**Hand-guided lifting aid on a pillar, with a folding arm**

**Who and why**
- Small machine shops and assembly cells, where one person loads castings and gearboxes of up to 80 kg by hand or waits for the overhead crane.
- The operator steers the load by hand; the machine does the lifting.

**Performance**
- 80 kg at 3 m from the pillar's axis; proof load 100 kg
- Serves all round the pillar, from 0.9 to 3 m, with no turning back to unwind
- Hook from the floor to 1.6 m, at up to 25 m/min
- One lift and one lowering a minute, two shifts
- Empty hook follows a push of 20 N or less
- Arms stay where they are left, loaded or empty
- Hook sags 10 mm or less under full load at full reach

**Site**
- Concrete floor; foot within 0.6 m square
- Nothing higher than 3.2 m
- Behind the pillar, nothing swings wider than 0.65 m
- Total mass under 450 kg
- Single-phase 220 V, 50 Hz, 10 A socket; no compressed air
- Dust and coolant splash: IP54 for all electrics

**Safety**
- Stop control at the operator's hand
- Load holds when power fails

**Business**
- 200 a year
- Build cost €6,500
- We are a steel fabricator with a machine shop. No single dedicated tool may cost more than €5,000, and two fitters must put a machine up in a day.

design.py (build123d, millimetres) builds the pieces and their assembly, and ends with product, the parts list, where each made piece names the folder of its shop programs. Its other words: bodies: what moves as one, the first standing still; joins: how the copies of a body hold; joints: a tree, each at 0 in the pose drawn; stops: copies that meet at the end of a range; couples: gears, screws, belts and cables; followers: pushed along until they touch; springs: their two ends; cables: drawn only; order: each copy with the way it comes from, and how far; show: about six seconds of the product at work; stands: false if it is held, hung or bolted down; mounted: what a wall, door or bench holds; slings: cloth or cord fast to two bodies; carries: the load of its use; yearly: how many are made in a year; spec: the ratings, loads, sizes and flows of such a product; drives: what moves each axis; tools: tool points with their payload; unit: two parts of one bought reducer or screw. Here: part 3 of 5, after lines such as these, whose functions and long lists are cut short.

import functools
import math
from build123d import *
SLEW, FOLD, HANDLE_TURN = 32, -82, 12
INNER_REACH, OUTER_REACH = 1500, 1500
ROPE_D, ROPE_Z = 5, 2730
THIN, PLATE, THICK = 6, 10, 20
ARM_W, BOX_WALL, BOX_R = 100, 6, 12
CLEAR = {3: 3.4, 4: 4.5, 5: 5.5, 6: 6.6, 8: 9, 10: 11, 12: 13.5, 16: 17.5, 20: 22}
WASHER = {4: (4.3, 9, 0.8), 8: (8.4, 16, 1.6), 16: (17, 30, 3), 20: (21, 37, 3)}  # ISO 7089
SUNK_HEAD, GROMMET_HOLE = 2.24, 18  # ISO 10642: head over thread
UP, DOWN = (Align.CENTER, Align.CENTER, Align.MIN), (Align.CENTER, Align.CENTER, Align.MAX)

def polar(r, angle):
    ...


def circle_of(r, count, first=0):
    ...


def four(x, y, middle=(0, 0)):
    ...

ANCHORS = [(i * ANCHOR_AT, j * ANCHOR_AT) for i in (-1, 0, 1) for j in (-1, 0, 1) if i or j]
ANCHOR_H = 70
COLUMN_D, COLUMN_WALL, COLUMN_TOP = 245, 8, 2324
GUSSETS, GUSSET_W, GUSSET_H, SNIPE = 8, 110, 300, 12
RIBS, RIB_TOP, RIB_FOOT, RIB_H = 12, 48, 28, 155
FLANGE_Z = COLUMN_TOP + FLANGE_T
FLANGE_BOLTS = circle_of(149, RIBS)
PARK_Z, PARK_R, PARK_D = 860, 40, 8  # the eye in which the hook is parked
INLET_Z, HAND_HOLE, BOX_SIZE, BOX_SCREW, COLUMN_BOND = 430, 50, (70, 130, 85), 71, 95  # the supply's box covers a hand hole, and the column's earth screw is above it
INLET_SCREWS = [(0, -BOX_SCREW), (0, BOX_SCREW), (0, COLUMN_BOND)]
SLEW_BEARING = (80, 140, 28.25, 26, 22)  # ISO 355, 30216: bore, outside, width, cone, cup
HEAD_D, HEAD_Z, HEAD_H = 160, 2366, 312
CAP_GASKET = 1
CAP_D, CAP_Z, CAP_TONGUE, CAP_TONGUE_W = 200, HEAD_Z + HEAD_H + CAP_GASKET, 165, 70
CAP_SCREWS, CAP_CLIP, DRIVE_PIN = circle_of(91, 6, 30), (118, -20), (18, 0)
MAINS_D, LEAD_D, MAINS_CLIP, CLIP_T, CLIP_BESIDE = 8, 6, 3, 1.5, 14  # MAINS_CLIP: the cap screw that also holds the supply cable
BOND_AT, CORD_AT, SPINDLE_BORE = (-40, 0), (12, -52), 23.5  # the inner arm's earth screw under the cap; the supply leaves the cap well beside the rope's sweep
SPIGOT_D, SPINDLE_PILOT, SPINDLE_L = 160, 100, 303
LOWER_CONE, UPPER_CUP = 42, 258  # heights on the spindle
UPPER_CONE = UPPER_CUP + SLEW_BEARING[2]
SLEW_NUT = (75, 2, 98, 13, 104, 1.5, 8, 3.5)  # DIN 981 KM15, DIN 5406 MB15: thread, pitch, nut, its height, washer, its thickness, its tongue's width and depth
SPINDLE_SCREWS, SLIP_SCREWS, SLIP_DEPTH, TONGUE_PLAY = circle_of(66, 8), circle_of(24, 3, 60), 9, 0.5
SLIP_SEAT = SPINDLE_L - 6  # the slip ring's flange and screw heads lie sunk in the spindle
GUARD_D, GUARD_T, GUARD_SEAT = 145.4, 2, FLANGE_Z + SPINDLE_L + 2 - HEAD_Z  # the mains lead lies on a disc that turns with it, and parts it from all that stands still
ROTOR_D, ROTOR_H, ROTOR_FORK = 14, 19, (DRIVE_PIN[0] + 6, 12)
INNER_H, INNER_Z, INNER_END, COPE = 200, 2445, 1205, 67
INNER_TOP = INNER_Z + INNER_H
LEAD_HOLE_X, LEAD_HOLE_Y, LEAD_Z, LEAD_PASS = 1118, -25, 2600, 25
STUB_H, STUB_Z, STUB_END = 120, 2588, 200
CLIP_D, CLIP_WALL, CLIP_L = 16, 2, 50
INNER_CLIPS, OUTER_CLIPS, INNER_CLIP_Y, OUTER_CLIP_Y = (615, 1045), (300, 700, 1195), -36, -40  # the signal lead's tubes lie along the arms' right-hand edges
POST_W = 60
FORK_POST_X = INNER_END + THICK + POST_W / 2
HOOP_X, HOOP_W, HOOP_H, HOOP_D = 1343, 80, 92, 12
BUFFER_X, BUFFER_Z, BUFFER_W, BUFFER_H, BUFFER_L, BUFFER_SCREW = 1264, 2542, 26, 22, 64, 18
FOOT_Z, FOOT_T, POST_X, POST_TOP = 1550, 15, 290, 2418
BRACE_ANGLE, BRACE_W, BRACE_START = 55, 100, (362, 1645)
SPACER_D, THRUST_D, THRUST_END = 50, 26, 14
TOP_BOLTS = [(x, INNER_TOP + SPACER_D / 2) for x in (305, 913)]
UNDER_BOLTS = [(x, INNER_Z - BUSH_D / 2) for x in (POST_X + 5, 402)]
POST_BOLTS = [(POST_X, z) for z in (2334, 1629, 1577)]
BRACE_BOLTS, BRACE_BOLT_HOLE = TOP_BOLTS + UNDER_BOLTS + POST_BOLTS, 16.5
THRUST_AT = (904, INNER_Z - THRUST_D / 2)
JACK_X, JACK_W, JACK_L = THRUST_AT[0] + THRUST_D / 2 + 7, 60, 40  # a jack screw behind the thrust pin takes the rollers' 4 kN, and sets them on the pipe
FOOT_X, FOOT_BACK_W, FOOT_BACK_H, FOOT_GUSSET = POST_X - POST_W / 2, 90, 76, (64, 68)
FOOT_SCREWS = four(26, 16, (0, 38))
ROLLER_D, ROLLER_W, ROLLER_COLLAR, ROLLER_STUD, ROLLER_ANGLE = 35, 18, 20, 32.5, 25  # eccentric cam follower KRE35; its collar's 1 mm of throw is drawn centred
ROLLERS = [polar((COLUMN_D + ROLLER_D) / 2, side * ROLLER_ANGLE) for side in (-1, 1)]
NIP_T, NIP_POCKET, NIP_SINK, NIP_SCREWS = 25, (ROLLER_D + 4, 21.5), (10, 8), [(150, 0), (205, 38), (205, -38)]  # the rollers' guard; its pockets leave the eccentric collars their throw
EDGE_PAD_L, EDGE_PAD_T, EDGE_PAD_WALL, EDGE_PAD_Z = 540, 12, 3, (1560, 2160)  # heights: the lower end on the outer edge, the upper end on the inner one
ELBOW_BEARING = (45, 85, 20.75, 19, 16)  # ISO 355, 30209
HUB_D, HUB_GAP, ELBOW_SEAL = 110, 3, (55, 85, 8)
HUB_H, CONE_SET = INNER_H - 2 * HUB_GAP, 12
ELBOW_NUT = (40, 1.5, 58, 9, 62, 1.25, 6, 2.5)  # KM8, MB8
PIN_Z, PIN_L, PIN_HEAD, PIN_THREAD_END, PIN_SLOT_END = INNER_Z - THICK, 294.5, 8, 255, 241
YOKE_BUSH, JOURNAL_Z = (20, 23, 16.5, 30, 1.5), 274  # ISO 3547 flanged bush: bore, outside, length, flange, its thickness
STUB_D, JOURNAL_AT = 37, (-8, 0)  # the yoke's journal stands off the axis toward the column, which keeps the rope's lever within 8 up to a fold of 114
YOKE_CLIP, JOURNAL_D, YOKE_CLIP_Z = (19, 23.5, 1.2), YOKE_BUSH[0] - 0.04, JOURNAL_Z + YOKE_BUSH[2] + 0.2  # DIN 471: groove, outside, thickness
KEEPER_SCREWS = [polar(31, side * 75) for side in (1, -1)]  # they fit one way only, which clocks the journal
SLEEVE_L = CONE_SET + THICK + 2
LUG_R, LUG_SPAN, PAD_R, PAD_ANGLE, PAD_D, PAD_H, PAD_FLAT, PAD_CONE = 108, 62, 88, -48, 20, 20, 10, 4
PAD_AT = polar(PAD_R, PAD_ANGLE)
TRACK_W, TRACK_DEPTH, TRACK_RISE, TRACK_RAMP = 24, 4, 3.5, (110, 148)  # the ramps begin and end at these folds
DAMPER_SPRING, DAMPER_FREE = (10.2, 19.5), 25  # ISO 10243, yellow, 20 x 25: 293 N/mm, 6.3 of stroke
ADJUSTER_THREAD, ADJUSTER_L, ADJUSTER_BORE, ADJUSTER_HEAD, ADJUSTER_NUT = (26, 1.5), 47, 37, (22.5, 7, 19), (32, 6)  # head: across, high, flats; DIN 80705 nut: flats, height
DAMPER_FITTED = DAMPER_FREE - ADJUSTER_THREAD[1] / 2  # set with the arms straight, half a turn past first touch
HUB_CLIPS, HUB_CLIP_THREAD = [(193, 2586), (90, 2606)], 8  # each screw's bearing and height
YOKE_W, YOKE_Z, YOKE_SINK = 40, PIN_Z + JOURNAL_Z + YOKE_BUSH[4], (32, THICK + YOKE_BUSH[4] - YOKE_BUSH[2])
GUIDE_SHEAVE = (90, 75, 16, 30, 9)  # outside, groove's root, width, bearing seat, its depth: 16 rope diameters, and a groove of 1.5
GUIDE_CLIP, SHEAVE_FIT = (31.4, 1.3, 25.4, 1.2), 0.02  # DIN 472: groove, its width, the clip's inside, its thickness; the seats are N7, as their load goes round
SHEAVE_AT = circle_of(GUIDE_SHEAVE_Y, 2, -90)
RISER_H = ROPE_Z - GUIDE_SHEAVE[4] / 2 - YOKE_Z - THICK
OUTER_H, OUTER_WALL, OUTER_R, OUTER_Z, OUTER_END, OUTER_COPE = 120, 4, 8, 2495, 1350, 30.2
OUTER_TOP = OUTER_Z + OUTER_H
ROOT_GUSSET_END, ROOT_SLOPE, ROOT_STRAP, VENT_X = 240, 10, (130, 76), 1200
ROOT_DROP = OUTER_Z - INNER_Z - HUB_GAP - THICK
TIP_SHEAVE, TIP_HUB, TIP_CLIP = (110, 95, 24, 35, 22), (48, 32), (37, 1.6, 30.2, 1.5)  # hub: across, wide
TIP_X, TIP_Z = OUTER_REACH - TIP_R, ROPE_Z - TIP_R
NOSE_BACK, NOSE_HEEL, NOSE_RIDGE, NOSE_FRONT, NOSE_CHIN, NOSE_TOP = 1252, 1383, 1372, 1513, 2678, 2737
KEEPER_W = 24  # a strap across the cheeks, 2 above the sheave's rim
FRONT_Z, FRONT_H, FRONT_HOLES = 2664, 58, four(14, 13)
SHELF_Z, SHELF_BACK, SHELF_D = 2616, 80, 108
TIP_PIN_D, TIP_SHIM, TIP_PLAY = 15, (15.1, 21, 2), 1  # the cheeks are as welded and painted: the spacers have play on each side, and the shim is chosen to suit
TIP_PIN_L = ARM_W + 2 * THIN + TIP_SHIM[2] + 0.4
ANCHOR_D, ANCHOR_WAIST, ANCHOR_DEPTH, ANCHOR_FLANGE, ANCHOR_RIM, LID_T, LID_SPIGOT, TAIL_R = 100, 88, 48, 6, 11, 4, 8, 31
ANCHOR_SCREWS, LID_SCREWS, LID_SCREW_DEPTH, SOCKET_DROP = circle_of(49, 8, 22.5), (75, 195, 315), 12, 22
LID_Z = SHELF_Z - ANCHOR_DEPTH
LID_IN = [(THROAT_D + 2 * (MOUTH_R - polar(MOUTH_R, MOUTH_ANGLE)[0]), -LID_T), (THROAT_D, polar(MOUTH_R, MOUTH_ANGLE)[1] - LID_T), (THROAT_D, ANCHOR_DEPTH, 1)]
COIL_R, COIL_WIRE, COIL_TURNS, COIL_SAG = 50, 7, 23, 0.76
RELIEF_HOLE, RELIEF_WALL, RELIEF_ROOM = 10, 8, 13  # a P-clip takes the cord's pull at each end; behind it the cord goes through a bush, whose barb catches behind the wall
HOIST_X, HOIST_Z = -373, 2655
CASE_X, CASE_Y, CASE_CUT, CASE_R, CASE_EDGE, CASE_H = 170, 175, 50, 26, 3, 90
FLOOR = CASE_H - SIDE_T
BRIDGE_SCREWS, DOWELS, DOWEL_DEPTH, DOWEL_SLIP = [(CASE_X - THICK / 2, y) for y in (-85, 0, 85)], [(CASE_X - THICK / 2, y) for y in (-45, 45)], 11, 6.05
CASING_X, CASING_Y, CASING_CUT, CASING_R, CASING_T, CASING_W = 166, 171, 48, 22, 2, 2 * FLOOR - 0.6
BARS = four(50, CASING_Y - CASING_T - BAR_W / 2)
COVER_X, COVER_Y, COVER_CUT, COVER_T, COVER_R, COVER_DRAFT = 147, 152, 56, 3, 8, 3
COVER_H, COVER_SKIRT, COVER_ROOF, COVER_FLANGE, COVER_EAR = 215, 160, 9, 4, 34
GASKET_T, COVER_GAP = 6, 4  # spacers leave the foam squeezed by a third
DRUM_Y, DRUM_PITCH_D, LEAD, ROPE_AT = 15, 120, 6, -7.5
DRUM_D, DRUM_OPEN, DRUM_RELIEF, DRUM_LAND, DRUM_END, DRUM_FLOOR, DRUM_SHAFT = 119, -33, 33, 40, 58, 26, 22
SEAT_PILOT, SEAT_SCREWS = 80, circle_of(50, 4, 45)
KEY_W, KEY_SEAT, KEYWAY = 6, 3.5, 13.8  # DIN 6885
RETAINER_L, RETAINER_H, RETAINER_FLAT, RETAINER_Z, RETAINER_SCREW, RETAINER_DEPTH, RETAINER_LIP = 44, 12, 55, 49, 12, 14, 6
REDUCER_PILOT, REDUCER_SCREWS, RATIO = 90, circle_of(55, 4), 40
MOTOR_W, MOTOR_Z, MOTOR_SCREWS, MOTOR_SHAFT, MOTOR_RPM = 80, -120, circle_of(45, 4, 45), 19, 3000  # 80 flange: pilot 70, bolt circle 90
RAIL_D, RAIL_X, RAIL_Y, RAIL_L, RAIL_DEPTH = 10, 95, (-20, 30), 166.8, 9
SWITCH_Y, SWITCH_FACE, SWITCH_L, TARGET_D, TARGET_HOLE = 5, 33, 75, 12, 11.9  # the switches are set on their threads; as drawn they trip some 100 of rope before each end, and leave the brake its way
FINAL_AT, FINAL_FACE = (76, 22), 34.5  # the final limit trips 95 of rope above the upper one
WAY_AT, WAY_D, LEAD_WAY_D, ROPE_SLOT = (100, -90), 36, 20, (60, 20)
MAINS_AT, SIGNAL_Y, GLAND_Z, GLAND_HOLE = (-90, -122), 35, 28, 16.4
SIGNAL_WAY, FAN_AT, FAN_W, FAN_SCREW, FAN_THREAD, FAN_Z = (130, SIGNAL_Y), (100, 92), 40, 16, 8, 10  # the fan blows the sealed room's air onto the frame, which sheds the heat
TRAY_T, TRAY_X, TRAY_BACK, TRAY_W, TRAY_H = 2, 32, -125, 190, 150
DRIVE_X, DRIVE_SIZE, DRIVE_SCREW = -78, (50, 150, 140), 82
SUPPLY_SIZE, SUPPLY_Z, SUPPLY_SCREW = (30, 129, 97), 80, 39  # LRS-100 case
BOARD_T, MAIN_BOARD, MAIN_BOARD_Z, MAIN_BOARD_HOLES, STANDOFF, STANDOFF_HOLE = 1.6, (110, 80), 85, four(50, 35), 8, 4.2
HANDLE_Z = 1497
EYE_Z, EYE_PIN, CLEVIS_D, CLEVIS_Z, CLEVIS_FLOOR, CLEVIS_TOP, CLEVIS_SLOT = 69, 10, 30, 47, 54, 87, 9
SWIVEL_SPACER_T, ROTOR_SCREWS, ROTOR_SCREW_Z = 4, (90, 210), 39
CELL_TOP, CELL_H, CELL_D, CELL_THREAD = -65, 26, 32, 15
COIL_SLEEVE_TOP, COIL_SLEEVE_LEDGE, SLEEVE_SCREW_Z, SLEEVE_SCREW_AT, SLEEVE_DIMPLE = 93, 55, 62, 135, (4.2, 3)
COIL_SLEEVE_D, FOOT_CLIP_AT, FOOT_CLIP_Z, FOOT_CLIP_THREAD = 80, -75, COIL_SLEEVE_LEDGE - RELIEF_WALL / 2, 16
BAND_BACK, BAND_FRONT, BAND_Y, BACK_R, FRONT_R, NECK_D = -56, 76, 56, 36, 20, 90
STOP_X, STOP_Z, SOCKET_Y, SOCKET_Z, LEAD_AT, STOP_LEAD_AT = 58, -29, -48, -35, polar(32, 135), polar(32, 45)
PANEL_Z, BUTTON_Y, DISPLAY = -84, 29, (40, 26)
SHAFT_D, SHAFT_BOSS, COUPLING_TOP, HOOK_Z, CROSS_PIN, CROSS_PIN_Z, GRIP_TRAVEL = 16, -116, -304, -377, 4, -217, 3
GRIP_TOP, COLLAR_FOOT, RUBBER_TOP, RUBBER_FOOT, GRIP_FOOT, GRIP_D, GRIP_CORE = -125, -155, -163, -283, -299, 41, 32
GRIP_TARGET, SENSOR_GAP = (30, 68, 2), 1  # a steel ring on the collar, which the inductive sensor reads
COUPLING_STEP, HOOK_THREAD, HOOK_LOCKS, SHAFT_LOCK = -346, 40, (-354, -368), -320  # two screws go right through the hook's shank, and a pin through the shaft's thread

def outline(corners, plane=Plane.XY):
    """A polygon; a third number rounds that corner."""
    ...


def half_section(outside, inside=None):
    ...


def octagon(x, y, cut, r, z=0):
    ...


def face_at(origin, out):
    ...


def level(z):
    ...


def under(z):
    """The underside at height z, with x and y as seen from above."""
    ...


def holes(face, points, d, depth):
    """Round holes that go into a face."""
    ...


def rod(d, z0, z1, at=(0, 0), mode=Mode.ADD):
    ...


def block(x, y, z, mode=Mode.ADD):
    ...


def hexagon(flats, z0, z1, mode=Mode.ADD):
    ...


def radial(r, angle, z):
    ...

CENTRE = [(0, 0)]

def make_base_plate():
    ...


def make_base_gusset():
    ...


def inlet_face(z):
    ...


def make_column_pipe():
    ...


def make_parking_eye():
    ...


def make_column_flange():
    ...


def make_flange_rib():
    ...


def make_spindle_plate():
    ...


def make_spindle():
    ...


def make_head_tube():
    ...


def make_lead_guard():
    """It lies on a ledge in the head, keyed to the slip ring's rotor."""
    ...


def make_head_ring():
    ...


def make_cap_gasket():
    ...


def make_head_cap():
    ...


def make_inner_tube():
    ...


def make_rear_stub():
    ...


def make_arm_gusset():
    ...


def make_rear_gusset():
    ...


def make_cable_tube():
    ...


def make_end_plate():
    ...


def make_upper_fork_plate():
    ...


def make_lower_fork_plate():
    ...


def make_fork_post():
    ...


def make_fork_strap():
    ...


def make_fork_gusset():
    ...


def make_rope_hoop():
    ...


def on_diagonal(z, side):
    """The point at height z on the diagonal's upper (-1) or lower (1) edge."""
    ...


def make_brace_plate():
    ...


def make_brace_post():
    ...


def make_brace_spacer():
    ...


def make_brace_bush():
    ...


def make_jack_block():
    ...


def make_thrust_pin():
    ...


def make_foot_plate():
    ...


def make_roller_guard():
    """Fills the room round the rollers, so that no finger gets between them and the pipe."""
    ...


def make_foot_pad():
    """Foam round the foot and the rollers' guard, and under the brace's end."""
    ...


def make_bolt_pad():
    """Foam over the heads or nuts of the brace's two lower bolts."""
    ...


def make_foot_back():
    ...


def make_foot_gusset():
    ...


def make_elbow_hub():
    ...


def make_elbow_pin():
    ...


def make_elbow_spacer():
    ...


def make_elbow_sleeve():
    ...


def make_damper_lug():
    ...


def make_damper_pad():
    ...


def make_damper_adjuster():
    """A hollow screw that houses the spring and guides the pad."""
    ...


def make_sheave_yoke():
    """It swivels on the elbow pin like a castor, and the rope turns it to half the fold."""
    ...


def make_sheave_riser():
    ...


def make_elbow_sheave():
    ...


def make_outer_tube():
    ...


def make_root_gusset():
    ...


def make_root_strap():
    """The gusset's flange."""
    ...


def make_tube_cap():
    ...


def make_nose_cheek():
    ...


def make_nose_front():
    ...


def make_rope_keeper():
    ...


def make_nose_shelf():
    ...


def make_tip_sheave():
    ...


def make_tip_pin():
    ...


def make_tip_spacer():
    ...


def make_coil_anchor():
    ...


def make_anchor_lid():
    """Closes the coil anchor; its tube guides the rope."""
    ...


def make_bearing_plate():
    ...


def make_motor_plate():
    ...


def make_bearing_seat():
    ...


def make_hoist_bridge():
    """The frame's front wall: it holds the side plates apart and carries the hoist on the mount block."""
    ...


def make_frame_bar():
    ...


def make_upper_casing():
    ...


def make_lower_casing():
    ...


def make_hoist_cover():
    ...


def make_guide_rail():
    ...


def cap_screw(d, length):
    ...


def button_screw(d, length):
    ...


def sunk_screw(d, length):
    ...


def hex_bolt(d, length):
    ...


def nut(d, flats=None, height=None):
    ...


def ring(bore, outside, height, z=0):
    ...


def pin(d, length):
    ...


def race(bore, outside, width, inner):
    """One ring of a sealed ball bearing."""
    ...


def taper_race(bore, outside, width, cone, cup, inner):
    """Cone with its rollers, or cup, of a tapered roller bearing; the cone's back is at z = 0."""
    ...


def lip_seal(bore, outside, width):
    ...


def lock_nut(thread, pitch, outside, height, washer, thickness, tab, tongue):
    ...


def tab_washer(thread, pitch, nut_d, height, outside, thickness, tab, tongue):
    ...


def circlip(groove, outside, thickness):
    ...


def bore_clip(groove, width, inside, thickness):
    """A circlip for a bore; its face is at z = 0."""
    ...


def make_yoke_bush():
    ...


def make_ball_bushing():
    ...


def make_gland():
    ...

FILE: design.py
def make_cover_gasket():
    """Drawn at its free thickness."""
    with BuildPart() as part:
        for grow, mode in ((COVER_FLANGE, Mode.ADD), (-COVER_T, Mode.SUBTRACT)):
            extrude(octagon(COVER_X + grow, COVER_Y + grow, COVER_CUT + grow * (2 - math.sqrt(2)), COVER_R + COVER_T + grow), GASKET_T, mode=mode)
    return part.part


def make_grommet():
    with BuildPart() as part:
        revolve(half_section([(GROMMET_HOLE - 1, -THIN - 3), (GROMMET_HOLE + 2, -THIN), (GROMMET_HOLE, -THIN), (GROMMET_HOLE, 0), (24, 0), (24, 2, 1)], [(MAINS_D, -THIN - 3, 1), (MAINS_D, 2, 1)]), Axis.Z)
    return part.part


def make_strain_relief():
    with BuildPart() as part:
        revolve(half_section([(RELIEF_HOLE - 1, -RELIEF_WALL - 3), (RELIEF_HOLE + 0.8, -RELIEF_WALL), (RELIEF_HOLE, -RELIEF_WALL), (RELIEF_HOLE, 0), (13, 0), (13, 3, 1)],
                             [(COIL_WIRE, -RELIEF_WALL - 3), (COIL_WIRE, 3)]), Axis.Z)
        block((-RELIEF_HOLE, RELIEF_HOLE), (-0.75, 0.75), (-RELIEF_WALL - 3, 0), Mode.SUBTRACT)
    return part.part


def cable_clip(cable, bolt):
    """A P-clip; the cable runs along x, beside the bolt."""
    with BuildPart() as part:
        block((-8, 8), (-8, CLIP_BESIDE), (0, CLIP_T))
        with Locations(Plane.YZ), Locations((CLIP_BESIDE, CLIP_T + cable / 2)):
            Cylinder(CLIP_T + cable / 2, 16)
            Cylinder(cable / 2, 16, mode=Mode.SUBTRACT)
        holes(level(CLIP_T), CENTRE, bolt + 0.4, CLIP_T)
    return part.part


def make_edge_pad():
    """Pushed onto a plate's edge, which lies along x."""
    with BuildPart() as part:
        block((0, EDGE_PAD_L), (-EDGE_PAD_T, EDGE_PAD_T), (-EDGE_PAD_WALL, THIN + EDGE_PAD_WALL))
        block((0, EDGE_PAD_L), (0, EDGE_PAD_T), (0, THIN), Mode.SUBTRACT)
    return part.part


def make_buffer():
    with BuildPart() as part:
        extrude(outline([(-BUFFER_W / 2, 0), (BUFFER_W / 2, 0), (BUFFER_W / 2, BUFFER_H, 12), (-BUFFER_W / 2, BUFFER_H, 12)], Plane.XZ), BUFFER_L / 2, both=True)
        with Locations(level(BUFFER_H)), Locations(*circle_of(BUFFER_SCREW, 2, 90)):
            CounterBoreHole(CLEAR[5] / 2, 5, BUFFER_H - 5)
    return part.part


def make_roller_stud():
    with BuildPart() as part:
        revolve(half_section([(27, -ROLLER_W - 1.6), (27, -ROLLER_W - 0.85), (20, -ROLLER_W - 0.85), (20, -0.75), (27, -0.75), (27, 0), (ROLLER_COLLAR - 0.03, 0), (ROLLER_COLLAR - 0.03, 14, 0.5), (16, 14), (16, ROLLER_STUD, 1)]), Axis.Z)
        hexagon(8, ROLLER_STUD - 6, ROLLER_STUD, Mode.SUBTRACT)
    return part.part


def make_mains_ring_stator():
    with BuildPart() as part:
        revolve(half_section([(33, -44, 1), (33, 0), (58, 0), (58, 3)], [(8, -44), (8, -38), (14.1, -38), (14.1, 3)]), Axis.Z)
        holes(level(3), SLIP_SCREWS, CLEAR[4], 3)
    return part.part


def make_mains_ring_rotor():
    with BuildPart() as part:
        rod(ROTOR_D, -37.95, ROTOR_H)
        block((0, ROTOR_FORK[0]), (-ROTOR_FORK[1] / 2, ROTOR_FORK[1] / 2), (8, 15))
        block((DRIVE_PIN[0] - 3.5, ROTOR_FORK[0]), (-2.7, 2.7), (8, 15), Mode.SUBTRACT)
    return part.part


def make_mains_plug():
    with BuildPart() as part:
        revolve(half_section([(14, 0), (18, 20), (40, 32), (40, 58, 2)]), Axis.Z)
        for at in circle_of(10, 3):
            rod(4, 58, 76, at)
    return part.part


def make_inline_plug():
    with BuildPart() as part:
        revolve(half_section([(18, -68, 2), (20, -54), (36, -54, 3), (36, -18, 1), (33, -18), (33, 18), (36, 18, 1), (36, 54, 3), (20, 54), (18, 68, 2)], [(8, -68), (8, 68)]), Axis.Z)
    return part.part


def make_reducer_case():
    """Winch-type planetary reducer; z = 0 is the flange's face, and the body reaches into the drum."""
    nose, back = CASE_H + DRUM_FLOOR - 4, MOTOR_Z + CASE_H
    with BuildPart() as part:
        revolve(half_section([(130, -12, 1), (130, 0), (REDUCER_PILOT - 0.02, 0), (REDUCER_PILOT - 0.02, 16, 0.5), (88, 16), (88, nose, 2)]), Axis.Z)
        extrude(octagon(MOTOR_W / 2, MOTOR_W / 2, 6, 2, back), -12 - back)
        revolve(half_section([(70, back), (70, back + 4), (32.1, back + 4), (32.1, 30), (72.1, 30), (72.1, nose - 8), (30.1, nose - 8), (30.1, nose)]), Axis.Z, mode=Mode.SUBTRACT)
        holes(level(0), REDUCER_SCREWS, CLEAR[8], 12)
        holes(under(back), MOTOR_SCREWS, 6, 14)
    return part.part


def make_reducer_output():
    shoulder = CASE_H + DRUM_FLOOR
    with BuildPart() as part:
        revolve(half_section([(72, 30.5), (72, shoulder - 12.05), (30, shoulder - 12.05), (30, shoulder), (DRUM_SHAFT - 0.01, shoulder), (DRUM_SHAFT - 0.01, shoulder + 44, 1)]), Axis.Z)
        holes(level(shoulder + 44), CENTRE, 8, 20)
        block((DRUM_SHAFT / 2 - KEY_SEAT, DRUM_SHAFT), (-KEY_W / 2, KEY_W / 2), (shoulder + 4, shoulder + 40), Mode.SUBTRACT)
    return part.part


def parallel_key(length):
    with BuildPart() as part:
        Box(KEY_W, KEY_W, length, align=(Align.MIN, Align.CENTER, Align.MIN))
    return part.part


def make_reducer_input():
    back = MOTOR_Z + CASE_H
    with BuildPart() as part:
        rod(32, back + 5, 30.4)
        holes(under(back + 5), CENTRE, MOTOR_SHAFT, 30)
        block((0, MOTOR_SHAFT / 2 + 2.8), (-KEY_W / 2, KEY_W / 2), (back + 5, back + 35), Mode.SUBTRACT)
    return part.part


def make_motor_stator():
    with BuildPart() as part:
        extrude(octagon(MOTOR_W / 2, MOTOR_W / 2, 4, 2, -8), 8)
        extrude(octagon(MOTOR_W / 2, MOTOR_W / 2, 25, 3, -95), 87)
        rod(69.98, 0, 3)
        block((MOTOR_W / 2 - 1, MOTOR_W / 2 + 14), (-11, 11), (-88, -62))
        revolve(half_section([(15.1, -95), (15.1, -85), (47, -85), (47, -15), (20.1, -15), (20.1, 3)]), Axis.Z, mode=Mode.SUBTRACT)
        holes(level(0), MOTOR_SCREWS, CLEAR[6], 8)
    return part.part

def make_motor_rotor():
    with BuildPart() as part:
        revolve(half_section([(15, -145), (15, -84.95), (46, -84.95), (46, -15.05), (20, -15.05), (20, 3), (MOTOR_SHAFT, 3), (MOTOR_SHAFT, 35, 0.5)]), Axis.Z)
        block((MOTOR_SHAFT / 2 - KEY_SEAT, MOTOR_SHAFT), (-KEY_W / 2, KEY_W / 2), (7, 32), Mode.SUBTRACT)
    return part.part


def make_motor_brake():
    with BuildPart() as part:
        extrude(octagon(MOTOR_W / 2, MOTOR_W / 2, 25, 3, -132), 37)
        block((MOTOR_W / 2 - 1, MOTOR_W / 2 + 10), (-7, 7), (-122, -106))
        holes(level(-95), CENTRE, 15.2, 37)
    return part.part


def make_motor_encoder():
    with BuildPart() as part:
        revolve(half_section([(66, -156, 3), (66, -132)]), Axis.Z)
        block((30, MOTOR_W / 2 + 6), (-8, 8), (-152, -136))
        holes(level(-132), CENTRE, 15.2, 14)
    return part.part


def barrel_sensor(d, length):
    """A threaded sensor, its face at z = 0."""
    with BuildPart() as part:
        revolve(half_section([(d, 0, 0.5), (d, length - 4), (8, length - 4), (6, length)]), Axis.Z)
    return part.part


def cased(size, ears, height=2):
    """A boxed unit that stands on z = 0, with a foot for two M4 screws."""
    with BuildPart() as part:
        Box(*size, align=UP)
        fillet(part.edges().filter_by(Axis.Z), 2)
        Box(*(2 * abs(v) + 12 if v else 20 for v in ears), height, align=UP)
        holes(level(height), [ears, (-ears[0], -ears[1])], CLEAR[4], height)
    return part.part


BOX_GLAND = face_at((0, -BOX_SIZE[1] / 2, BOX_SIZE[2] / 2), (0, -1, 0))


def make_supply_box():
    with BuildPart() as part:
        add(cased(BOX_SIZE, (0, BOX_SCREW)))
        holes(BOX_GLAND, CENTRE, 16, 10)
        holes(under(0), CENTRE, 16, 10)
        with Locations(level(BOX_SIZE[2])):
            Box(40, 56, 3, align=UP)  # the window over the breaker's handle
    return part.part


def make_servo_drive():
    w, length, h = DRIVE_SIZE
    with BuildPart() as part:
        add(cased(DRIVE_SIZE, (0, DRIVE_SCREW)))
        with Locations((-w / 2, 0, h / 2)), GridLocations(0, 12, 1, 11):
            Box(20, 7, h - 16, mode=Mode.SUBTRACT)
    return part.part


def make_power_supply():
    with BuildPart() as part:
        block((-SUPPLY_SIZE[0], 0), (-SUPPLY_SIZE[1] / 2, SUPPLY_SIZE[1] / 2), (-SUPPLY_SIZE[2] / 2, SUPPLY_SIZE[2] / 2))
        holes(Plane.YZ, circle_of(SUPPLY_SCREW, 2), 3, 4)
    return part.part


def make_fan():
    with BuildPart() as part:
        with BuildSketch():
            RectangleRounded(FAN_W, FAN_W, 4)
            Circle(WAY_D / 2, mode=Mode.SUBTRACT)
            Circle(10)
            with PolarLocations(14, 7):
                Rectangle(10, 2, rotation=25)
        extrude(amount=10)
        holes(level(10), four(FAN_SCREW, FAN_SCREW), CLEAR[3], 10)
    return part.part


def make_panel_socket():
    """M12 eight-pin socket, its flange on z = 0."""
    with BuildPart() as part:
        rod(12, -12, 9)
        hexagon(15, 0, 3)
        holes(level(9), CENTRE, 8.2, 5)
    return part.part


def make_lead_plug():
    with BuildPart() as part:
        revolve(half_section([(15, 0, 0.5), (15, 12), (13, 12), (13, 30), (9, 38)]), Axis.Z)
        holes(under(0), CENTRE, 12, 5.5)
    return part.part


COIL_TOP, COIL_FOOT, THROAT_Z = LID_Z - LID_T, HANDLE_Z + COIL_SLEEVE_LEDGE, LID_Z + LID_IN[1][1]


def clip_place(r, angle, z, loop):
    """A P-clip on a round wall, its loop above (1) or below (-1) its screw."""
    return Plane(origin=(*polar(r, angle), z), x_dir=(*polar(loop, angle + 90), 0), z_dir=(*polar(1, angle), 0)).location


CORD_CLIPS = [clip_place(ANCHOR_D / 2, LID_SCREWS[0], LID_Z + LID_SPIGOT / 2, -1), clip_place(COIL_SLEEVE_D / 2, FOOT_CLIP_AT, HANDLE_Z + FOOT_CLIP_Z, 1)]


def make_coiled_cable():
    """Its own weight opens the upper turns and closes the lower ones. z = 0 is the lid's underside."""
    foot, tail, down, steps = COIL_FOOT - COIL_TOP, RELIEF_WALL + 3, (0, 0, -1), 8 * COIL_TURNS - 3
    (a, b), (d, c) = [[(Pos(0, 0, -COIL_TOP) * clip * Pos(x, CLIP_BESIDE, CLIP_T + COIL_WIRE / 2)).position for x in (8, -8)] for clip in CORD_CLIPS]
    into, out, begin, sweep_angle = (b - a).normalized(), (d - c).normalized(), LID_SCREWS[0], 360 * COIL_TURNS + FOOT_CLIP_AT - LID_SCREWS[0]
    turns = [(*polar(COIL_R, begin + sweep_angle * f), b.Z + (c.Z - b.Z) * ((1 + COIL_SAG) * f - COIL_SAG * f * f)) for f in (k / steps for k in range(1, steps))]
    with BuildLine() as head:
        Line((TAIL_R, 0, tail), (TAIL_R, 0, -3))
        Spline((TAIL_R, 0, -3), (*polar(COIL_R - 6, 28), -19), a, tangents=[down, into], tangent_scalars=(1, 1))
        Line(a, b)
    with BuildLine() as coil:
        Spline(b, *turns, c, tangents=[into, out], tangent_scalars=(1, 1))
    with BuildLine() as end:
        Line(c, d)
        Spline(d, (*polar(TAIL_R + 4, -22), foot + 17), (TAIL_R, 0, foot + 3), tangents=[out, down], tangent_scalars=(1, 1))
        Line((TAIL_R, 0, foot + 3), (TAIL_R, 0, foot - tail))
    with BuildPart() as part:
        with BuildSketch(level(tail)):
            with Locations((TAIL_R, 0)):
                Circle(COIL_WIRE / 2)
        sweep(path=Wire([*head.edges(), *[coil.edge().trim(k / COIL_TURNS, (k + 1) / COIL_TURNS) for k in range(COIL_TURNS)], *end.edges()]))
    return part.part


EYE_TOP = 58


def make_rope_eye():
    """Thimble and pressed ferrule; the pin goes through the origin."""
    with BuildPart() as part:
        with BuildSketch(Plane.XZ):
            Circle(12.5)
            Polygon((-12.1, 3), (12.1, 3), (4, 36), (-4, 36), align=None)
            Circle(EYE_PIN / 2, mode=Mode.SUBTRACT)
            Polygon((-4.8, 1.4), (4.8, 1.4), (0, 22), align=None, mode=Mode.SUBTRACT)
        extrude(amount=4, both=True)
        rod(12, 34, EYE_TOP)
    return part.part


def make_signal_ring_rotor():
    with BuildPart() as part:
        revolve(half_section([(30, 3), (30, 5.95), (26, 5.95), (26, 31.05), (30, 31.05), (30, CLEVIS_Z)], [(20, 3, 0.5), (20, CLEVIS_Z, 0.5)]), Axis.Z)
        for angle in ROTOR_SCREWS:
            holes(radial(15, angle, ROTOR_SCREW_Z), CENTRE, 4, 7)
    return part.part


def make_signal_ring_stator():
    with BuildPart() as part:
        add(ring(26.1, 52, 25, 6))
        block((19, 26), (-6, 6), (1, 6))
        block((19, 30), (-3.7, 3.7), (1, 6), Mode.SUBTRACT)  # a fork over one screw's head
    return part.part


def make_load_cell():
    with BuildPart() as part:
        revolve(half_section([(12, -12, 1), (12, 0), (CELL_D, 0, 1), (CELL_D, CELL_H, 1), (12, CELL_H), (12, CELL_H + 12, 1)]), Axis.Z)
    return part.part


def make_stop_button():
    with BuildPart() as part:
        revolve(half_section([(15, -24), (15, -12), (16, -12), (16, 0), (20, 0), (20, 3), (12, 3), (12, 7), (24, 7, 1), (24, 15, 2.5)]), Axis.Z)
    return part.part


def make_push_button():
    with BuildPart() as part:
        revolve(half_section([(12, -16), (12, 0), (14, 0), (14, 1.5, 0.5), (9, 1.5), (9, 2.5, 0.5)]), Axis.Z)
    return part.part


def make_display():
    with BuildPart() as part:
        Box(*DISPLAY, 1.5, align=UP)
        Box(DISPLAY[0] - 6, DISPLAY[1] - 6, 10, align=DOWN)
    return part.part


def make_hook():
    with BuildPart() as part:
        with BuildSketch(Plane.XZ):
            with BuildLine():
                Spline((-8, -4), (-12, -17), (-22, -36), (-21, -57), (0, -70), (20, -59), (24, -42), (24, -29))
                Line((24, -29), (19, -28))
                Spline((19, -28), (14, -40), (11, -51), (0, -56), (-10, -49), (-8, -33), (3, -20), (8, -4))
                Line((8, -4), (-8, -4))
            make_face()
        extrude(amount=6.5, both=True)
        chamfer(part.edges().filter_by(GeomType.BSPLINE), 2)
        revolve(half_section([(22, -7, 2), (22, 0), (16, 0), (16, HOOK_THREAD, 1)]), Axis.Z)
        holes(Plane.YZ.offset(8), [(0, z - HOOK_Z) for z in HOOK_LOCKS], CLEAR[5], 16)  # drilled together with the coupling
    return part.part


def make_hook_latch():
    with BuildPart() as part:
        extrude(outline([(8.05, -10), (9.5, -9.4), (17.2, -29.8), (15.8, -30.4)], Plane.XZ), 4, both=True)
    return part.part


# ================================================================ places
def aim(point, out):
    """The place of a screw or fitting at a point, its head toward out."""
    return face_at(point, out).location


def standing(x, y, z, turn=0):
    """A plate on edge along the arm, its thickness from y toward -y."""
    return Rot(0, 0, turn) * Pos(x, y, z) * Rot(90, 0, 0)


def across(x, z):
    """A plate on edge across the arm, its thickness from x outward."""
    return Pos(x, 0, z) * Plane.YZ.location


FLIP = Rot(180, 0, 0)
INNER = Rot(0, 0, SLEW)
ELBOW = INNER * Pos(INNER_REACH, 0, 0)
OUTER = ELBOW * Rot(0, 0, FOLD)
TIP = OUTER * Pos(OUTER_REACH, 0, 0)
TIP_AXLE = OUTER * standing(TIP_X, 0, TIP_Z)
HOIST = INNER * standing(HOIST_X, 0, HOIST_Z)
DRUM = HOIST * Pos(0, DRUM_Y, 0)
REDUCER, MOTOR = DRUM * Pos(0, 0, -CASE_H), DRUM * Pos(0, 0, MOTOR_Z)
RETAINER = DRUM * Plane(origin=(-RETAINER_FLAT, 0, RETAINER_Z), x_dir=(0, -1, 0), z_dir=(-1, 0, 0)).location
MOUNT = INNER * across(HOIST_X + CASE_X, STUB_Z)
BRIDGE = INNER * across(HOIST_X + CASE_X - THICK, HOIST_Z)
CASINGS = [HOIST * Pos(0, s * CASING_Y, 0) * Rot(s * 90, 0, 0) for s in (1, -1)]
MAINS_GLAND = HOIST * aim((MAINS_AT[0], -CASING_Y, GLAND_Z), (0, -1, 0))
WEB = HOIST * Pos(0, 0, CASE_H)
BOARD = WEB * across(TRAY_X - TRAY_T + STANDOFF, MAIN_BOARD_Z)
SIDES = [WEB, HOIST * Rot(0, 180, 0) * Pos(0, 0, CASE_H)]
COVERS = [side * Pos(0, 0, COVER_GAP) for side in SIDES]
BUFFERS = [INNER * Plane(origin=(BUFFER_X, s * ARM_W / 2, BUFFER_Z), x_dir=(1, 0, 0), z_dir=(0, s, 0)).location for s in (-1, 1)]
JOURNAL = ELBOW * Pos(*JOURNAL_AT)
YOKE = JOURNAL * Rot(0, 0, FOLD / 2)
DAMPER = OUTER * Pos(*PAD_AT, INNER_Z - TRACK_DEPTH)
LEAD_GLAND = INNER * across(FORK_POST_X + POST_W / 2, LEAD_Z)
LEAD_CLIPS = [OUTER * clip_place(HUB_D / 2, angle, z, 1) * Rot(0, 0, turn) for (angle, z), turn in zip(HUB_CLIPS, (90, 0))]
SHEAVES = [YOKE * Pos(x, y, ROPE_Z) for x, y in SHEAVE_AT]
SWIVEL = TIP * Pos(0, 0, HANDLE_Z)
HANDLE = SWIVEL * Rot(0, 0, HANDLE_TURN - SLEW - FOLD)
PANEL = HANDLE * across(BAND_FRONT, PANEL_Z)
STOP, SOCKET = HANDLE * across(STOP_X, STOP_Z), HANDLE * standing(0, SOCKET_Y, SOCKET_Z)
LEAD_SOCKET = TIP * radial(ANCHOR_WAIST / 2, 180, SHELF_Z - SOCKET_DROP).location
INLINE_PLUG = INNER * aim((-236, -90, 2326), (0.7, 0, 0.7))
FLOOR_PLUG, INLET = aim((200, 345, 20), (-1, 0.1, 0)), inlet_face(INLET_Z).location
SLIP_Z, CAP_TOP = FLANGE_Z + SLIP_SEAT, CAP_Z + THIN
SLEEVE_TOP = INNER_TOP - CONE_SET + SLEEVE_L
BRACE_FACE = ARM_W / 2 + THIN
EDGE_PADS = [INNER * standing(x, y, z) * Rot(0, 0, turn) for y in (-ARM_W / 2, BRACE_FACE)
             for (x, z), turn in ((on_diagonal(EDGE_PAD_Z[0], 1), BRACE_ANGLE), (on_diagonal(EDGE_PAD_Z[1], -1), BRACE_ANGLE + 180))]
BOLT_PADS = [INNER * Plane(origin=(POST_X, s * BRACE_FACE, (POST_BOLTS[1][1] + POST_BOLTS[2][1]) / 2), x_dir=(1, 0, 0), z_dir=(0, s, 0)).location for s in (-1, 1)]
GRIP_SENSOR_Z = GRIP_TOP + GRIP_TRAVEL + SENSOR_GAP
SUPPLY_CLIP = INNER * Pos(*CAP_SCREWS[MAINS_CLIP], CAP_TOP) * Rot(0, 0, 30 + 60 * MAINS_CLIP)
JACK = INNER * across(JACK_X, THRUST_AT[1])
HOOK_PLACE = HANDLE * Pos(0, 0, HOOK_Z)

if __name__ == "__main__":
    base_gusset, flange_rib, cable_tube, fork_gusset = make_base_gusset(), make_flange_rib(), make_cable_tube(), make_fork_gusset()
    brace_plate, brace_spacer, elbow_sheave, sheave_riser = make_brace_plate(), make_brace_spacer(), make_elbow_sheave(), make_sheave_riser()
    nose_cheek, tip_spacer, hoist_cover, guide_rail, frame_bar = make_nose_cheek(), make_tip_spacer(), make_hoist_cover(), make_guide_rail(), make_frame_bar()
    gland, grommet, buffer, roller_stud, socket, relief, button = make_gland(), make_grommet(), make_buffer(), make_roller_stud(), make_panel_socket(), make_strain_relief(), make_push_button()
    brace_bush, cover_gasket, earth_lug, hub_clip, cord_clip = make_brace_bush(), make_cover_gasket(), ring(4.3, 9, 1), cable_clip(LEAD_D, 5), cable_clip(COIL_WIRE, 4)
    ball_bushing, limit_switch = make_ball_bushing(), barrel_sensor(12, SWITCH_L)
    edge_pad, bolt_pad = make_edge_pad(), make_bolt_pad()
    slew_seats = [Pos(0, 0, FLANGE_Z + LOWER_CONE), Pos(0, 0, FLANGE_Z + UPPER_CONE) * FLIP]
    elbow_seats = [ELBOW * Pos(0, 0, INNER_Z + CONE_SET), ELBOW * Pos(0, 0, INNER_TOP - CONE_SET) * FLIP]
    limits = [DRUM * aim((RAIL_X, SWITCH_Y, s * SWITCH_FACE), (0, 0, s)) for s in (-1, 1)] + [DRUM * aim((*FINAL_AT, -FINAL_FACE), (0, 0, -1))]
    assembly = Compound(children=[
        Location() * make_base_plate(),  # Base plate-1
        Pos(0, 0, THICK) * make_column_pipe(),  # Column pipe-1
        *[standing(COLUMN_D / 2, PLATE / 2, THICK, 360 * (k + 0.5) / GUSSETS) * base_gusset for k in range(GUSSETS)],  # Base gusset
        Pos(0, 0, COLUMN_TOP) * make_column_flange(),  # Column flange-1
        *[standing(COLUMN_D / 2, PLATE / 2, COLUMN_TOP, 360 * (k + 0.5) / RIBS) * flange_rib for k in range(RIBS)],  # Flange rib
        *[Pos(x, y, ANCHOR_H) * FLIP * pin(20, ANCHOR_H) for x, y in ANCHORS],  # Anchor stud
        *[Pos(x, y, THICK) * ring(*WASHER[20]) for x, y in ANCHORS],  # Anchor washer
        *[Pos(x, y, THICK + WASHER[20][2]) * nut(20) for x, y in ANCHORS],  # Anchor nut
        across(COLUMN_D / 2, PARK_Z) * make_parking_eye(),  # Parking eye-1
        INLET * make_supply_box(),  # Supply box-1
        *[INLET * Pos(x, y, 2) * cap_screw(4, 10) for x, y in INLET_SCREWS[:2]],  # Box screw
        INLET * BOX_GLAND.location * gland,  # Cable gland-1
        INLET * FLIP * gland,  # Cable gland-4
        INLET * Pos(0, COLUMN_BOND) * earth_lug,  # Earth lug-2
        INLET * Pos(0, COLUMN_BOND, 1) * cap_screw(4, 10),  # Earth screw-2
        FLOOR_PLUG * make_mains_plug(),  # Mains plug-1
        Pos(0, 0, FLANGE_Z) * make_spindle_plate(),  # Spindle plate-1
        Pos(0, 0, FLANGE_Z) * make_spindle(),  # Spindle-1
        *[Pos(x, y, FLANGE_Z - THICK) * FLIP * cap_screw(12, 40) for x, y in SPINDLE_SCREWS],  # Spindle screw, thread lock
        *[Pos(x, y, COLUMN_TOP) * FLIP * ring(*WASHER[16]) for x, y in FLANGE_BOLTS],  # Flange washer
        *[Pos(x, y, COLUMN_TOP - WASHER[16][2]) * FLIP * hex_bolt(16, 40) for x, y in FLANGE_BOLTS],  # Flange bolt
        *[seat * taper_race(*SLEW_BEARING, True) for seat in slew_seats],  # Slew bearing cone
        *[seat * taper_race(*SLEW_BEARING, False) for seat in slew_seats],  # Slew bearing cup
        Pos(0, 0, HEAD_Z + 1) * lip_seal(SPINDLE_PILOT, SLEW_BEARING[1], 12),  # Slew seal-1
        Pos(0, 0, FLANGE_Z + UPPER_CONE) * tab_washer(*SLEW_NUT),  # Slew tab washer-1
        Pos(0, 0, FLANGE_Z + UPPER_CONE + SLEW_NUT[5]) * lock_nut(*SLEW_NUT),  # Slew lock nut-1
        Pos(0, 0, SLIP_Z) * make_mains_ring_stator(),  # Mains slip ring stator-1
        INNER * Pos(0, 0, SLIP_Z) * make_mains_ring_rotor(),  # Mains slip ring rotor-1
        *[Pos(x, y, SLIP_Z + 3) * button_screw(4, 10) for x, y in SLIP_SCREWS],  # Slip ring screw
        INNER * Pos(0, 0, HEAD_Z + GUARD_SEAT) * make_lead_guard(),  # Lead guard-1
        INNER * Pos(0, 0, HEAD_Z) * make_head_tube(),  # Head tube-1
        INNER * Pos(0, 0, CAP_Z - CAP_GASKET - PLATE) * make_head_ring(),  # Head ring-1
        INNER * Pos(0, 0, CAP_Z - CAP_GASKET) * make_cap_gasket(),  # Cap gasket-1
        INNER * Pos(0, 0, CAP_Z) * make_head_cap(),  # Head cap-1
        INNER * Pos(*BOND_AT, CAP_Z) * FLIP * earth_lug,  # Earth lug-3
        INNER * Pos(*BOND_AT, CAP_Z - 1) * FLIP * cap_screw(4, 6),  # Cap earth screw-1
        SUPPLY_CLIP * cable_clip(MAINS_D, 6),  # Supply clip-1
        *[INNER * Pos(x, y, CAP_TOP + CLIP_T * (k == MAINS_CLIP)) * button_screw(6, 16) for k, (x, y) in enumerate(CAP_SCREWS)],  # Cap screw
        INNER * Pos(*DRIVE_PIN, CAP_TOP) * hex_bolt(5, 35),  # Slip ring drive screw-1
        INNER * Pos(*CORD_AT, CAP_TOP) * grommet,  # Grommet-1
        INNER * Pos(LEAD_HOLE_X, LEAD_HOLE_Y, INNER_TOP) * grommet,  # Grommet-2
        LEAD_GLAND * gland,  # Cable gland-5
        INNER * Pos(*CAP_CLIP, CAP_TOP) * cable_clip(LEAD_D, 8),  # Cable clip-1
        INNER * Pos(*CAP_CLIP, CAP_TOP + CLIP_T) * hex_bolt(8, 20),  # Clip bolt-1
        INNER * Pos(*CAP_CLIP, CAP_Z) * FLIP * nut(8),  # Clip nut-1
        INNER * Pos(0, 0, INNER_Z + INNER_H / 2) * make_inner_tube(),  # Inner tube-1
        INNER * Rot(0, 0, 180) * Pos(0, 0, STUB_Z) * make_rear_stub(),  # Rear stub-1
        INNER * standing(HEAD_D / 2, PLATE / 2, INNER_Z) * make_arm_gusset(),  # Arm gusset-1
        INNER * standing(HEAD_D / 2, PLATE / 2, STUB_Z - STUB_H / 2, 180) * make_rear_gusset(),  # Rear gusset-1
        *[INNER * Pos(0, INNER_CLIP_Y) * across(x, INNER_TOP + CLIP_D / 2) * cable_tube for x in INNER_CLIPS],  # Cable tube
        *[OUTER * Pos(0, OUTER_CLIP_Y) * across(x, OUTER_TOP + CLIP_D / 2) * cable_tube for x in OUTER_CLIPS],  # Cable tube
        INNER * across(INNER_END, INNER_Z) * make_end_plate(),  # End plate-1
        ELBOW * Pos(0, 0, INNER_TOP) * make_upper_fork_plate(),  # Upper fork plate-1
        ELBOW * Pos(0, 0, PIN_Z) * make_lower_fork_plate(),  # Lower fork plate-1
        INNER * Pos(FORK_POST_X, 0, INNER_Z) * make_fork_post(),  # Fork post-1
        INNER * Pos(INNER_END, 0, INNER_Z - PLATE) * make_fork_strap(),  # Fork strap-1
        INNER * standing(-INNER_END, PLATE / 2, INNER_Z - PLATE, 180) * fork_gusset,  # Fork gusset-1
        INNER * standing(INNER_END + THICK, PLATE / 2, PIN_Z) * fork_gusset,  # Fork gusset-2
        INNER * Pos(HOOP_X, 0, INNER_TOP + THICK) * make_rope_hoop(),  # Rope hoop-1
        *[place * buffer for place in BUFFERS],  # Buffer
        *[place * Pos(0, s * BUFFER_SCREW, 5) * cap_screw(5, 12) for place in BUFFERS for s in (-1, 1)],  # Buffer screw
        *[INNER * standing(POST_X, y, INNER_Z) * brace_plate for y in (-ARM_W / 2, BRACE_FACE)],  # Brace plate
        INNER * Pos(POST_X, 0, FOOT_Z) * make_brace_post(),  # Brace post-1
        *[INNER * standing(x, ARM_W / 2, z) * brace_spacer for x, z in TOP_BOLTS],  # Brace spacer
        INNER * standing(THRUST_AT[0], ARM_W / 2, THRUST_AT[1]) * make_thrust_pin(),  # Thrust pin-1
        *[INNER * standing(x, ARM_W / 2, z) * brace_bush for x, z in UNDER_BOLTS],  # Brace bush
        *[INNER * standing(x, ARM_W / 2, z) * brace_bush for x, z in POST_BOLTS],  # Post bush
        JACK * make_jack_block(),  # Jack block-1
        JACK * Pos(0, 0, THICK) * nut(12, 18, 6),  # Jack lock nut-1
        INNER * across(THRUST_AT[0] + THRUST_D / 2 + JACK_L, THRUST_AT[1]) * hex_bolt(12, JACK_L),  # Jack screw-1
        *[INNER * aim((x, s * BRACE_FACE, z), (0, s, 0)) * ring(*WASHER[16]) for s in (-1, 1) for x, z in BRACE_BOLTS],  # Brace washer
        *[INNER * aim((x, -BRACE_FACE - WASHER[16][2], z), (0, -1, 0)) * hex_bolt(16, 140) for x, z in BRACE_BOLTS],  # Brace bolt
        *[INNER * aim((x, BRACE_FACE + WASHER[16][2], z), (0, 1, 0)) * nut(16) for x, z in BRACE_BOLTS],  # Brace nut
        INNER * Pos(0, 0, FOOT_Z) * make_foot_plate(),  # Foot plate-1
        INNER * across(FOOT_X - PLATE, FOOT_Z + FOOT_T) * make_foot_back(),  # Foot back-1
        INNER * standing(FOOT_X - PLATE, PLATE / 2, FOOT_Z + FOOT_T) * Rot(0, 0, 180) * make_foot_gusset(),  # Foot gusset-1
        *[INNER * aim((FOOT_X - PLATE, y, FOOT_Z + FOOT_T + z), (-1, 0, 0)) * cap_screw(6, 16) for y, z in FOOT_SCREWS],  # Foot screw
        *[INNER * Pos(x, y, FOOT_Z) * roller_stud for x, y in ROLLERS],  # Roller stud
        *[INNER * Pos(x, y, FOOT_Z) * ring(20.06, ROLLER_D, ROLLER_W, -ROLLER_W - 0.8) for x, y in ROLLERS],  # Roller
        *[INNER * Pos(x, y, FOOT_Z + FOOT_T) * ring(*WASHER[16]) for x, y in ROLLERS],  # Roller washer
        *[INNER * Pos(x, y, FOOT_Z + FOOT_T + WASHER[16][2]) * nut(16, 24, 13) for x, y in ROLLERS],  # Roller nut
        INNER * Pos(0, 0, FOOT_Z - NIP_T) * make_roller_guard(),  # Roller guard-1
        *[INNER * Pos(x, y, FOOT_Z - NIP_T + NIP_SINK[1]) * FLIP * cap_screw(5, 25) for x, y in NIP_SCREWS],  # Guard screw
        INNER * Pos(0, 0, FOOT_Z) * make_foot_pad(),  # Foot pad-1
        *[place * edge_pad for place in EDGE_PADS],  # Edge pad
        *[place * bolt_pad for place in BOLT_PADS],  # Bolt pad
        ELBOW * Pos(0, 0, PIN_Z) * make_elbow_pin(),  # Elbow pin-1
        *[ELBOW * Pos(x, y, PIN_Z - PIN_HEAD) * FLIP * sunk_screw(6, 16) for x, y in KEEPER_SCREWS],  # Keeper screw, thread lock
        ELBOW * Pos(0, 0, INNER_Z) * make_elbow_spacer(),  # Elbow spacer-1
        ELBOW * Pos(0, 0, INNER_TOP - CONE_SET) * make_elbow_sleeve(),  # Elbow sleeve-1
        *[seat * taper_race(*ELBOW_BEARING, True) for seat in elbow_seats],  # Elbow bearing cone
        *[seat * taper_race(*ELBOW_BEARING, False) for seat in elbow_seats],  # Elbow bearing cup
        *[seat * Pos(0, 0, HUB_GAP - CONE_SET) * lip_seal(*ELBOW_SEAL) for seat in elbow_seats],  # Elbow seal
        ELBOW * Pos(0, 0, SLEEVE_TOP) * tab_washer(*ELBOW_NUT),  # Elbow tab washer-1
        ELBOW * Pos(0, 0, SLEEVE_TOP + ELBOW_NUT[5]) * lock_nut(*ELBOW_NUT),  # Elbow lock nut-1
        YOKE * Pos(0, 0, YOKE_Z) * make_sheave_yoke(),  # Sheave yoke-1
        YOKE * Pos(0, 0, PIN_Z + JOURNAL_Z) * make_yoke_bush(),  # Yoke bush-1
        JOURNAL * Pos(0, 0, PIN_Z + YOKE_CLIP_Z + 0.05) * circlip(*YOKE_CLIP),  # Yoke circlip-1
        *[place * elbow_sheave for place in SHEAVES],  # Elbow sheave
        *[place * Pos(0, 0, -GUIDE_SHEAVE[4] / 2) * race(10, 30, 9, True) for place in SHEAVES],  # Sheave bearing inner ring
        *[place * Pos(0, 0, -GUIDE_SHEAVE[4] / 2) * race(10, 30, 9, False) for place in SHEAVES],  # Sheave bearing outer ring
        *[place * Pos(0, 0, -GUIDE_SHEAVE[4] / 2) * bore_clip(*GUIDE_CLIP) for place in SHEAVES],  # Sheave circlip
        *[place * Pos(0, 0, -GUIDE_SHEAVE[4] / 2 - RISER_H) * sheave_riser for place in SHEAVES],  # Sheave riser
        *[place * Pos(0, 0, GUIDE_SHEAVE[4] / 2) * cap_screw(10, 30) for place in SHEAVES],  # Sheave bolt
        OUTER * Pos(0, 0, INNER_Z + HUB_GAP) * make_elbow_hub(),  # Elbow hub-1
        OUTER * Pos(0, 0, OUTER_Z + OUTER_H / 2) * make_outer_tube(),  # Outer tube-1
        OUTER * Pos(0, 0, INNER_Z + HUB_GAP) * make_damper_lug(),  # Damper lug-1
        OUTER * standing(HUB_D / 2, PLATE / 2, OUTER_Z) * make_root_gusset(),  # Root gusset-1
        OUTER * Pos(LUG_R, 0, OUTER_Z - ROOT_DROP) * Rot(0, -ROOT_SLOPE, 0) * Pos(0, 0, -THIN) * make_root_strap(),  # Root strap-1
        DAMPER * make_damper_pad(),  # Damper pad-1
        DAMPER * Pos(0, 0, PAD_H) * ring(*DAMPER_SPRING, DAMPER_FITTED),  # Damper spring-1
        DAMPER * Pos(0, 0, PAD_H + DAMPER_FITTED - ADJUSTER_BORE) * make_damper_adjuster(),  # Damper adjuster-1
        DAMPER * Pos(0, 0, TRACK_DEPTH + HUB_GAP + THICK) * nut(ADJUSTER_THREAD[0], *ADJUSTER_NUT),  # Damper lock nut-1
        *[place * hub_clip for place in LEAD_CLIPS],  # Hub clip
        *[place * Pos(0, 0, CLIP_T) * button_screw(5, 8) for place in LEAD_CLIPS],  # Hub clip screw
        OUTER * across(OUTER_END, OUTER_Z + OUTER_H / 2) * make_tube_cap(),  # Tube cap-1
        *[OUTER * standing(TIP_X, y, TIP_Z) * nose_cheek for y in (-ARM_W / 2, BRACE_FACE)],  # Nose cheek
        OUTER * across(NOSE_FRONT - THIN, FRONT_Z + FRONT_H / 2) * make_nose_front(),  # Nose front-1
        TIP * Pos(0, 0, SHELF_Z) * make_nose_shelf(),  # Nose shelf-1
        OUTER * Pos(TIP_X - KEEPER_W / 2, 0, NOSE_TOP) * make_rope_keeper(),  # Rope keeper-1
        TIP_AXLE * make_tip_sheave(),  # Tip sheave-1

        *[TIP_AXLE * Pos(0, 0, z) * race(15, 35, 11, True) for z in (0, -11)],  # Tip bearing inner ring
        *[TIP_AXLE * Pos(0, 0, z) * race(15, 35, 11, False) for z in (0, -11)],  # Tip bearing outer ring
        TIP_AXLE * Pos(0, 0, -TIP_SHEAVE[4] / 2) * bore_clip(*TIP_CLIP),  # Tip sheave circlip-1
        *[TIP_AXLE * side * Pos(0, 0, TIP_SHEAVE[4] / 2) * tip_spacer for side in (Location(), FLIP)],  # Tip spacer
        TIP_AXLE * FLIP * Pos(0, 0, -BRACE_FACE) * make_tip_pin(),  # Tip pin-1
        TIP_AXLE * FLIP * Pos(0, 0, BRACE_FACE) * ring(*TIP_SHIM),  # Tip shim-1
        TIP_AXLE * FLIP * Pos(0, 0, TIP_PIN_L - BRACE_FACE + 0.05) * circlip(14.3, 19, 1),  # Circlip-1
        TIP * Pos(0, 0, SHELF_Z) * make_coil_anchor(),  # Coil anchor-1
        *[TIP * Pos(x, y, SHELF_Z + THIN) * cap_screw(4, 16) for x, y in ANCHOR_SCREWS],  # Anchor screw
        TIP * Pos(0, 0, LID_Z) * make_anchor_lid(),  # Anchor lid-1
        *[TIP * radial(ANCHOR_D / 2 + CLIP_T * (k == 0), a, LID_Z + LID_SPIGOT / 2).location * button_screw(4, 16) for k, a in enumerate(LID_SCREWS)],  # Lid screw
        *[TIP * place * cord_clip for place in CORD_CLIPS],  # Cord clip
        TIP * CORD_CLIPS[1] * Pos(0, 0, CLIP_T) * button_screw(4, 16),  # Cord clip screw-1
        LEAD_SOCKET * socket,  # Panel socket-1
        LEAD_SOCKET * Pos(0, 0, 3.5) * make_lead_plug(),  # Lead plug-1
        TIP * Pos(TAIL_R, 0, COIL_TOP) * FLIP * relief,  # Strain relief-1
        TIP * Pos(0, 0, COIL_TOP) * make_coiled_cable(),  # Coiled cable-1
        TIP * Pos(TAIL_R, 0, COIL_FOOT) * relief,  # Strain relief-2
        HOIST * Pos(0, 0, -CASE_H) * make_motor_plate(),  # Motor plate-1
        HOIST * Pos(0, 0, FLOOR) * make_bearing_plate(),  # Bearing plate-1
        DRUM * make_bearing_seat(),  # Bearing seat-1
        *[DRUM * Pos(x, y, CASE_H) * sunk_screw(6, 25) for x, y in SEAT_SCREWS],  # Seat screw
        BRIDGE * make_hoist_bridge(),  # Hoist bridge-1
        *[HOIST * aim((x, y, s * (FLOOR - 10)), (0, 0, s)) * pin(6, 20) for s in (-1, 1) for x, y in DOWELS],  # Frame dowel
        *[HOIST * aim((x, y, s * CASE_H), (0, 0, s)) * cap_screw(8, 30) for s in (-1, 1) for x, y in BRIDGE_SCREWS],  # Bridge screw
        *[HOIST * Pos(x, y) * Rot(0, 0, 0 if y > 0 else 180) * frame_bar for x, y in BARS],  # Frame bar
        *[HOIST * aim((x, y, s * CASE_H), (0, 0, s)) * sunk_screw(8, 30) for s in (-1, 1) for x, y in BARS],  # Bar screw
        CASINGS[0] * make_upper_casing(),  # Upper casing-1
        CASINGS[1] * make_lower_casing(),  # Lower casing-1
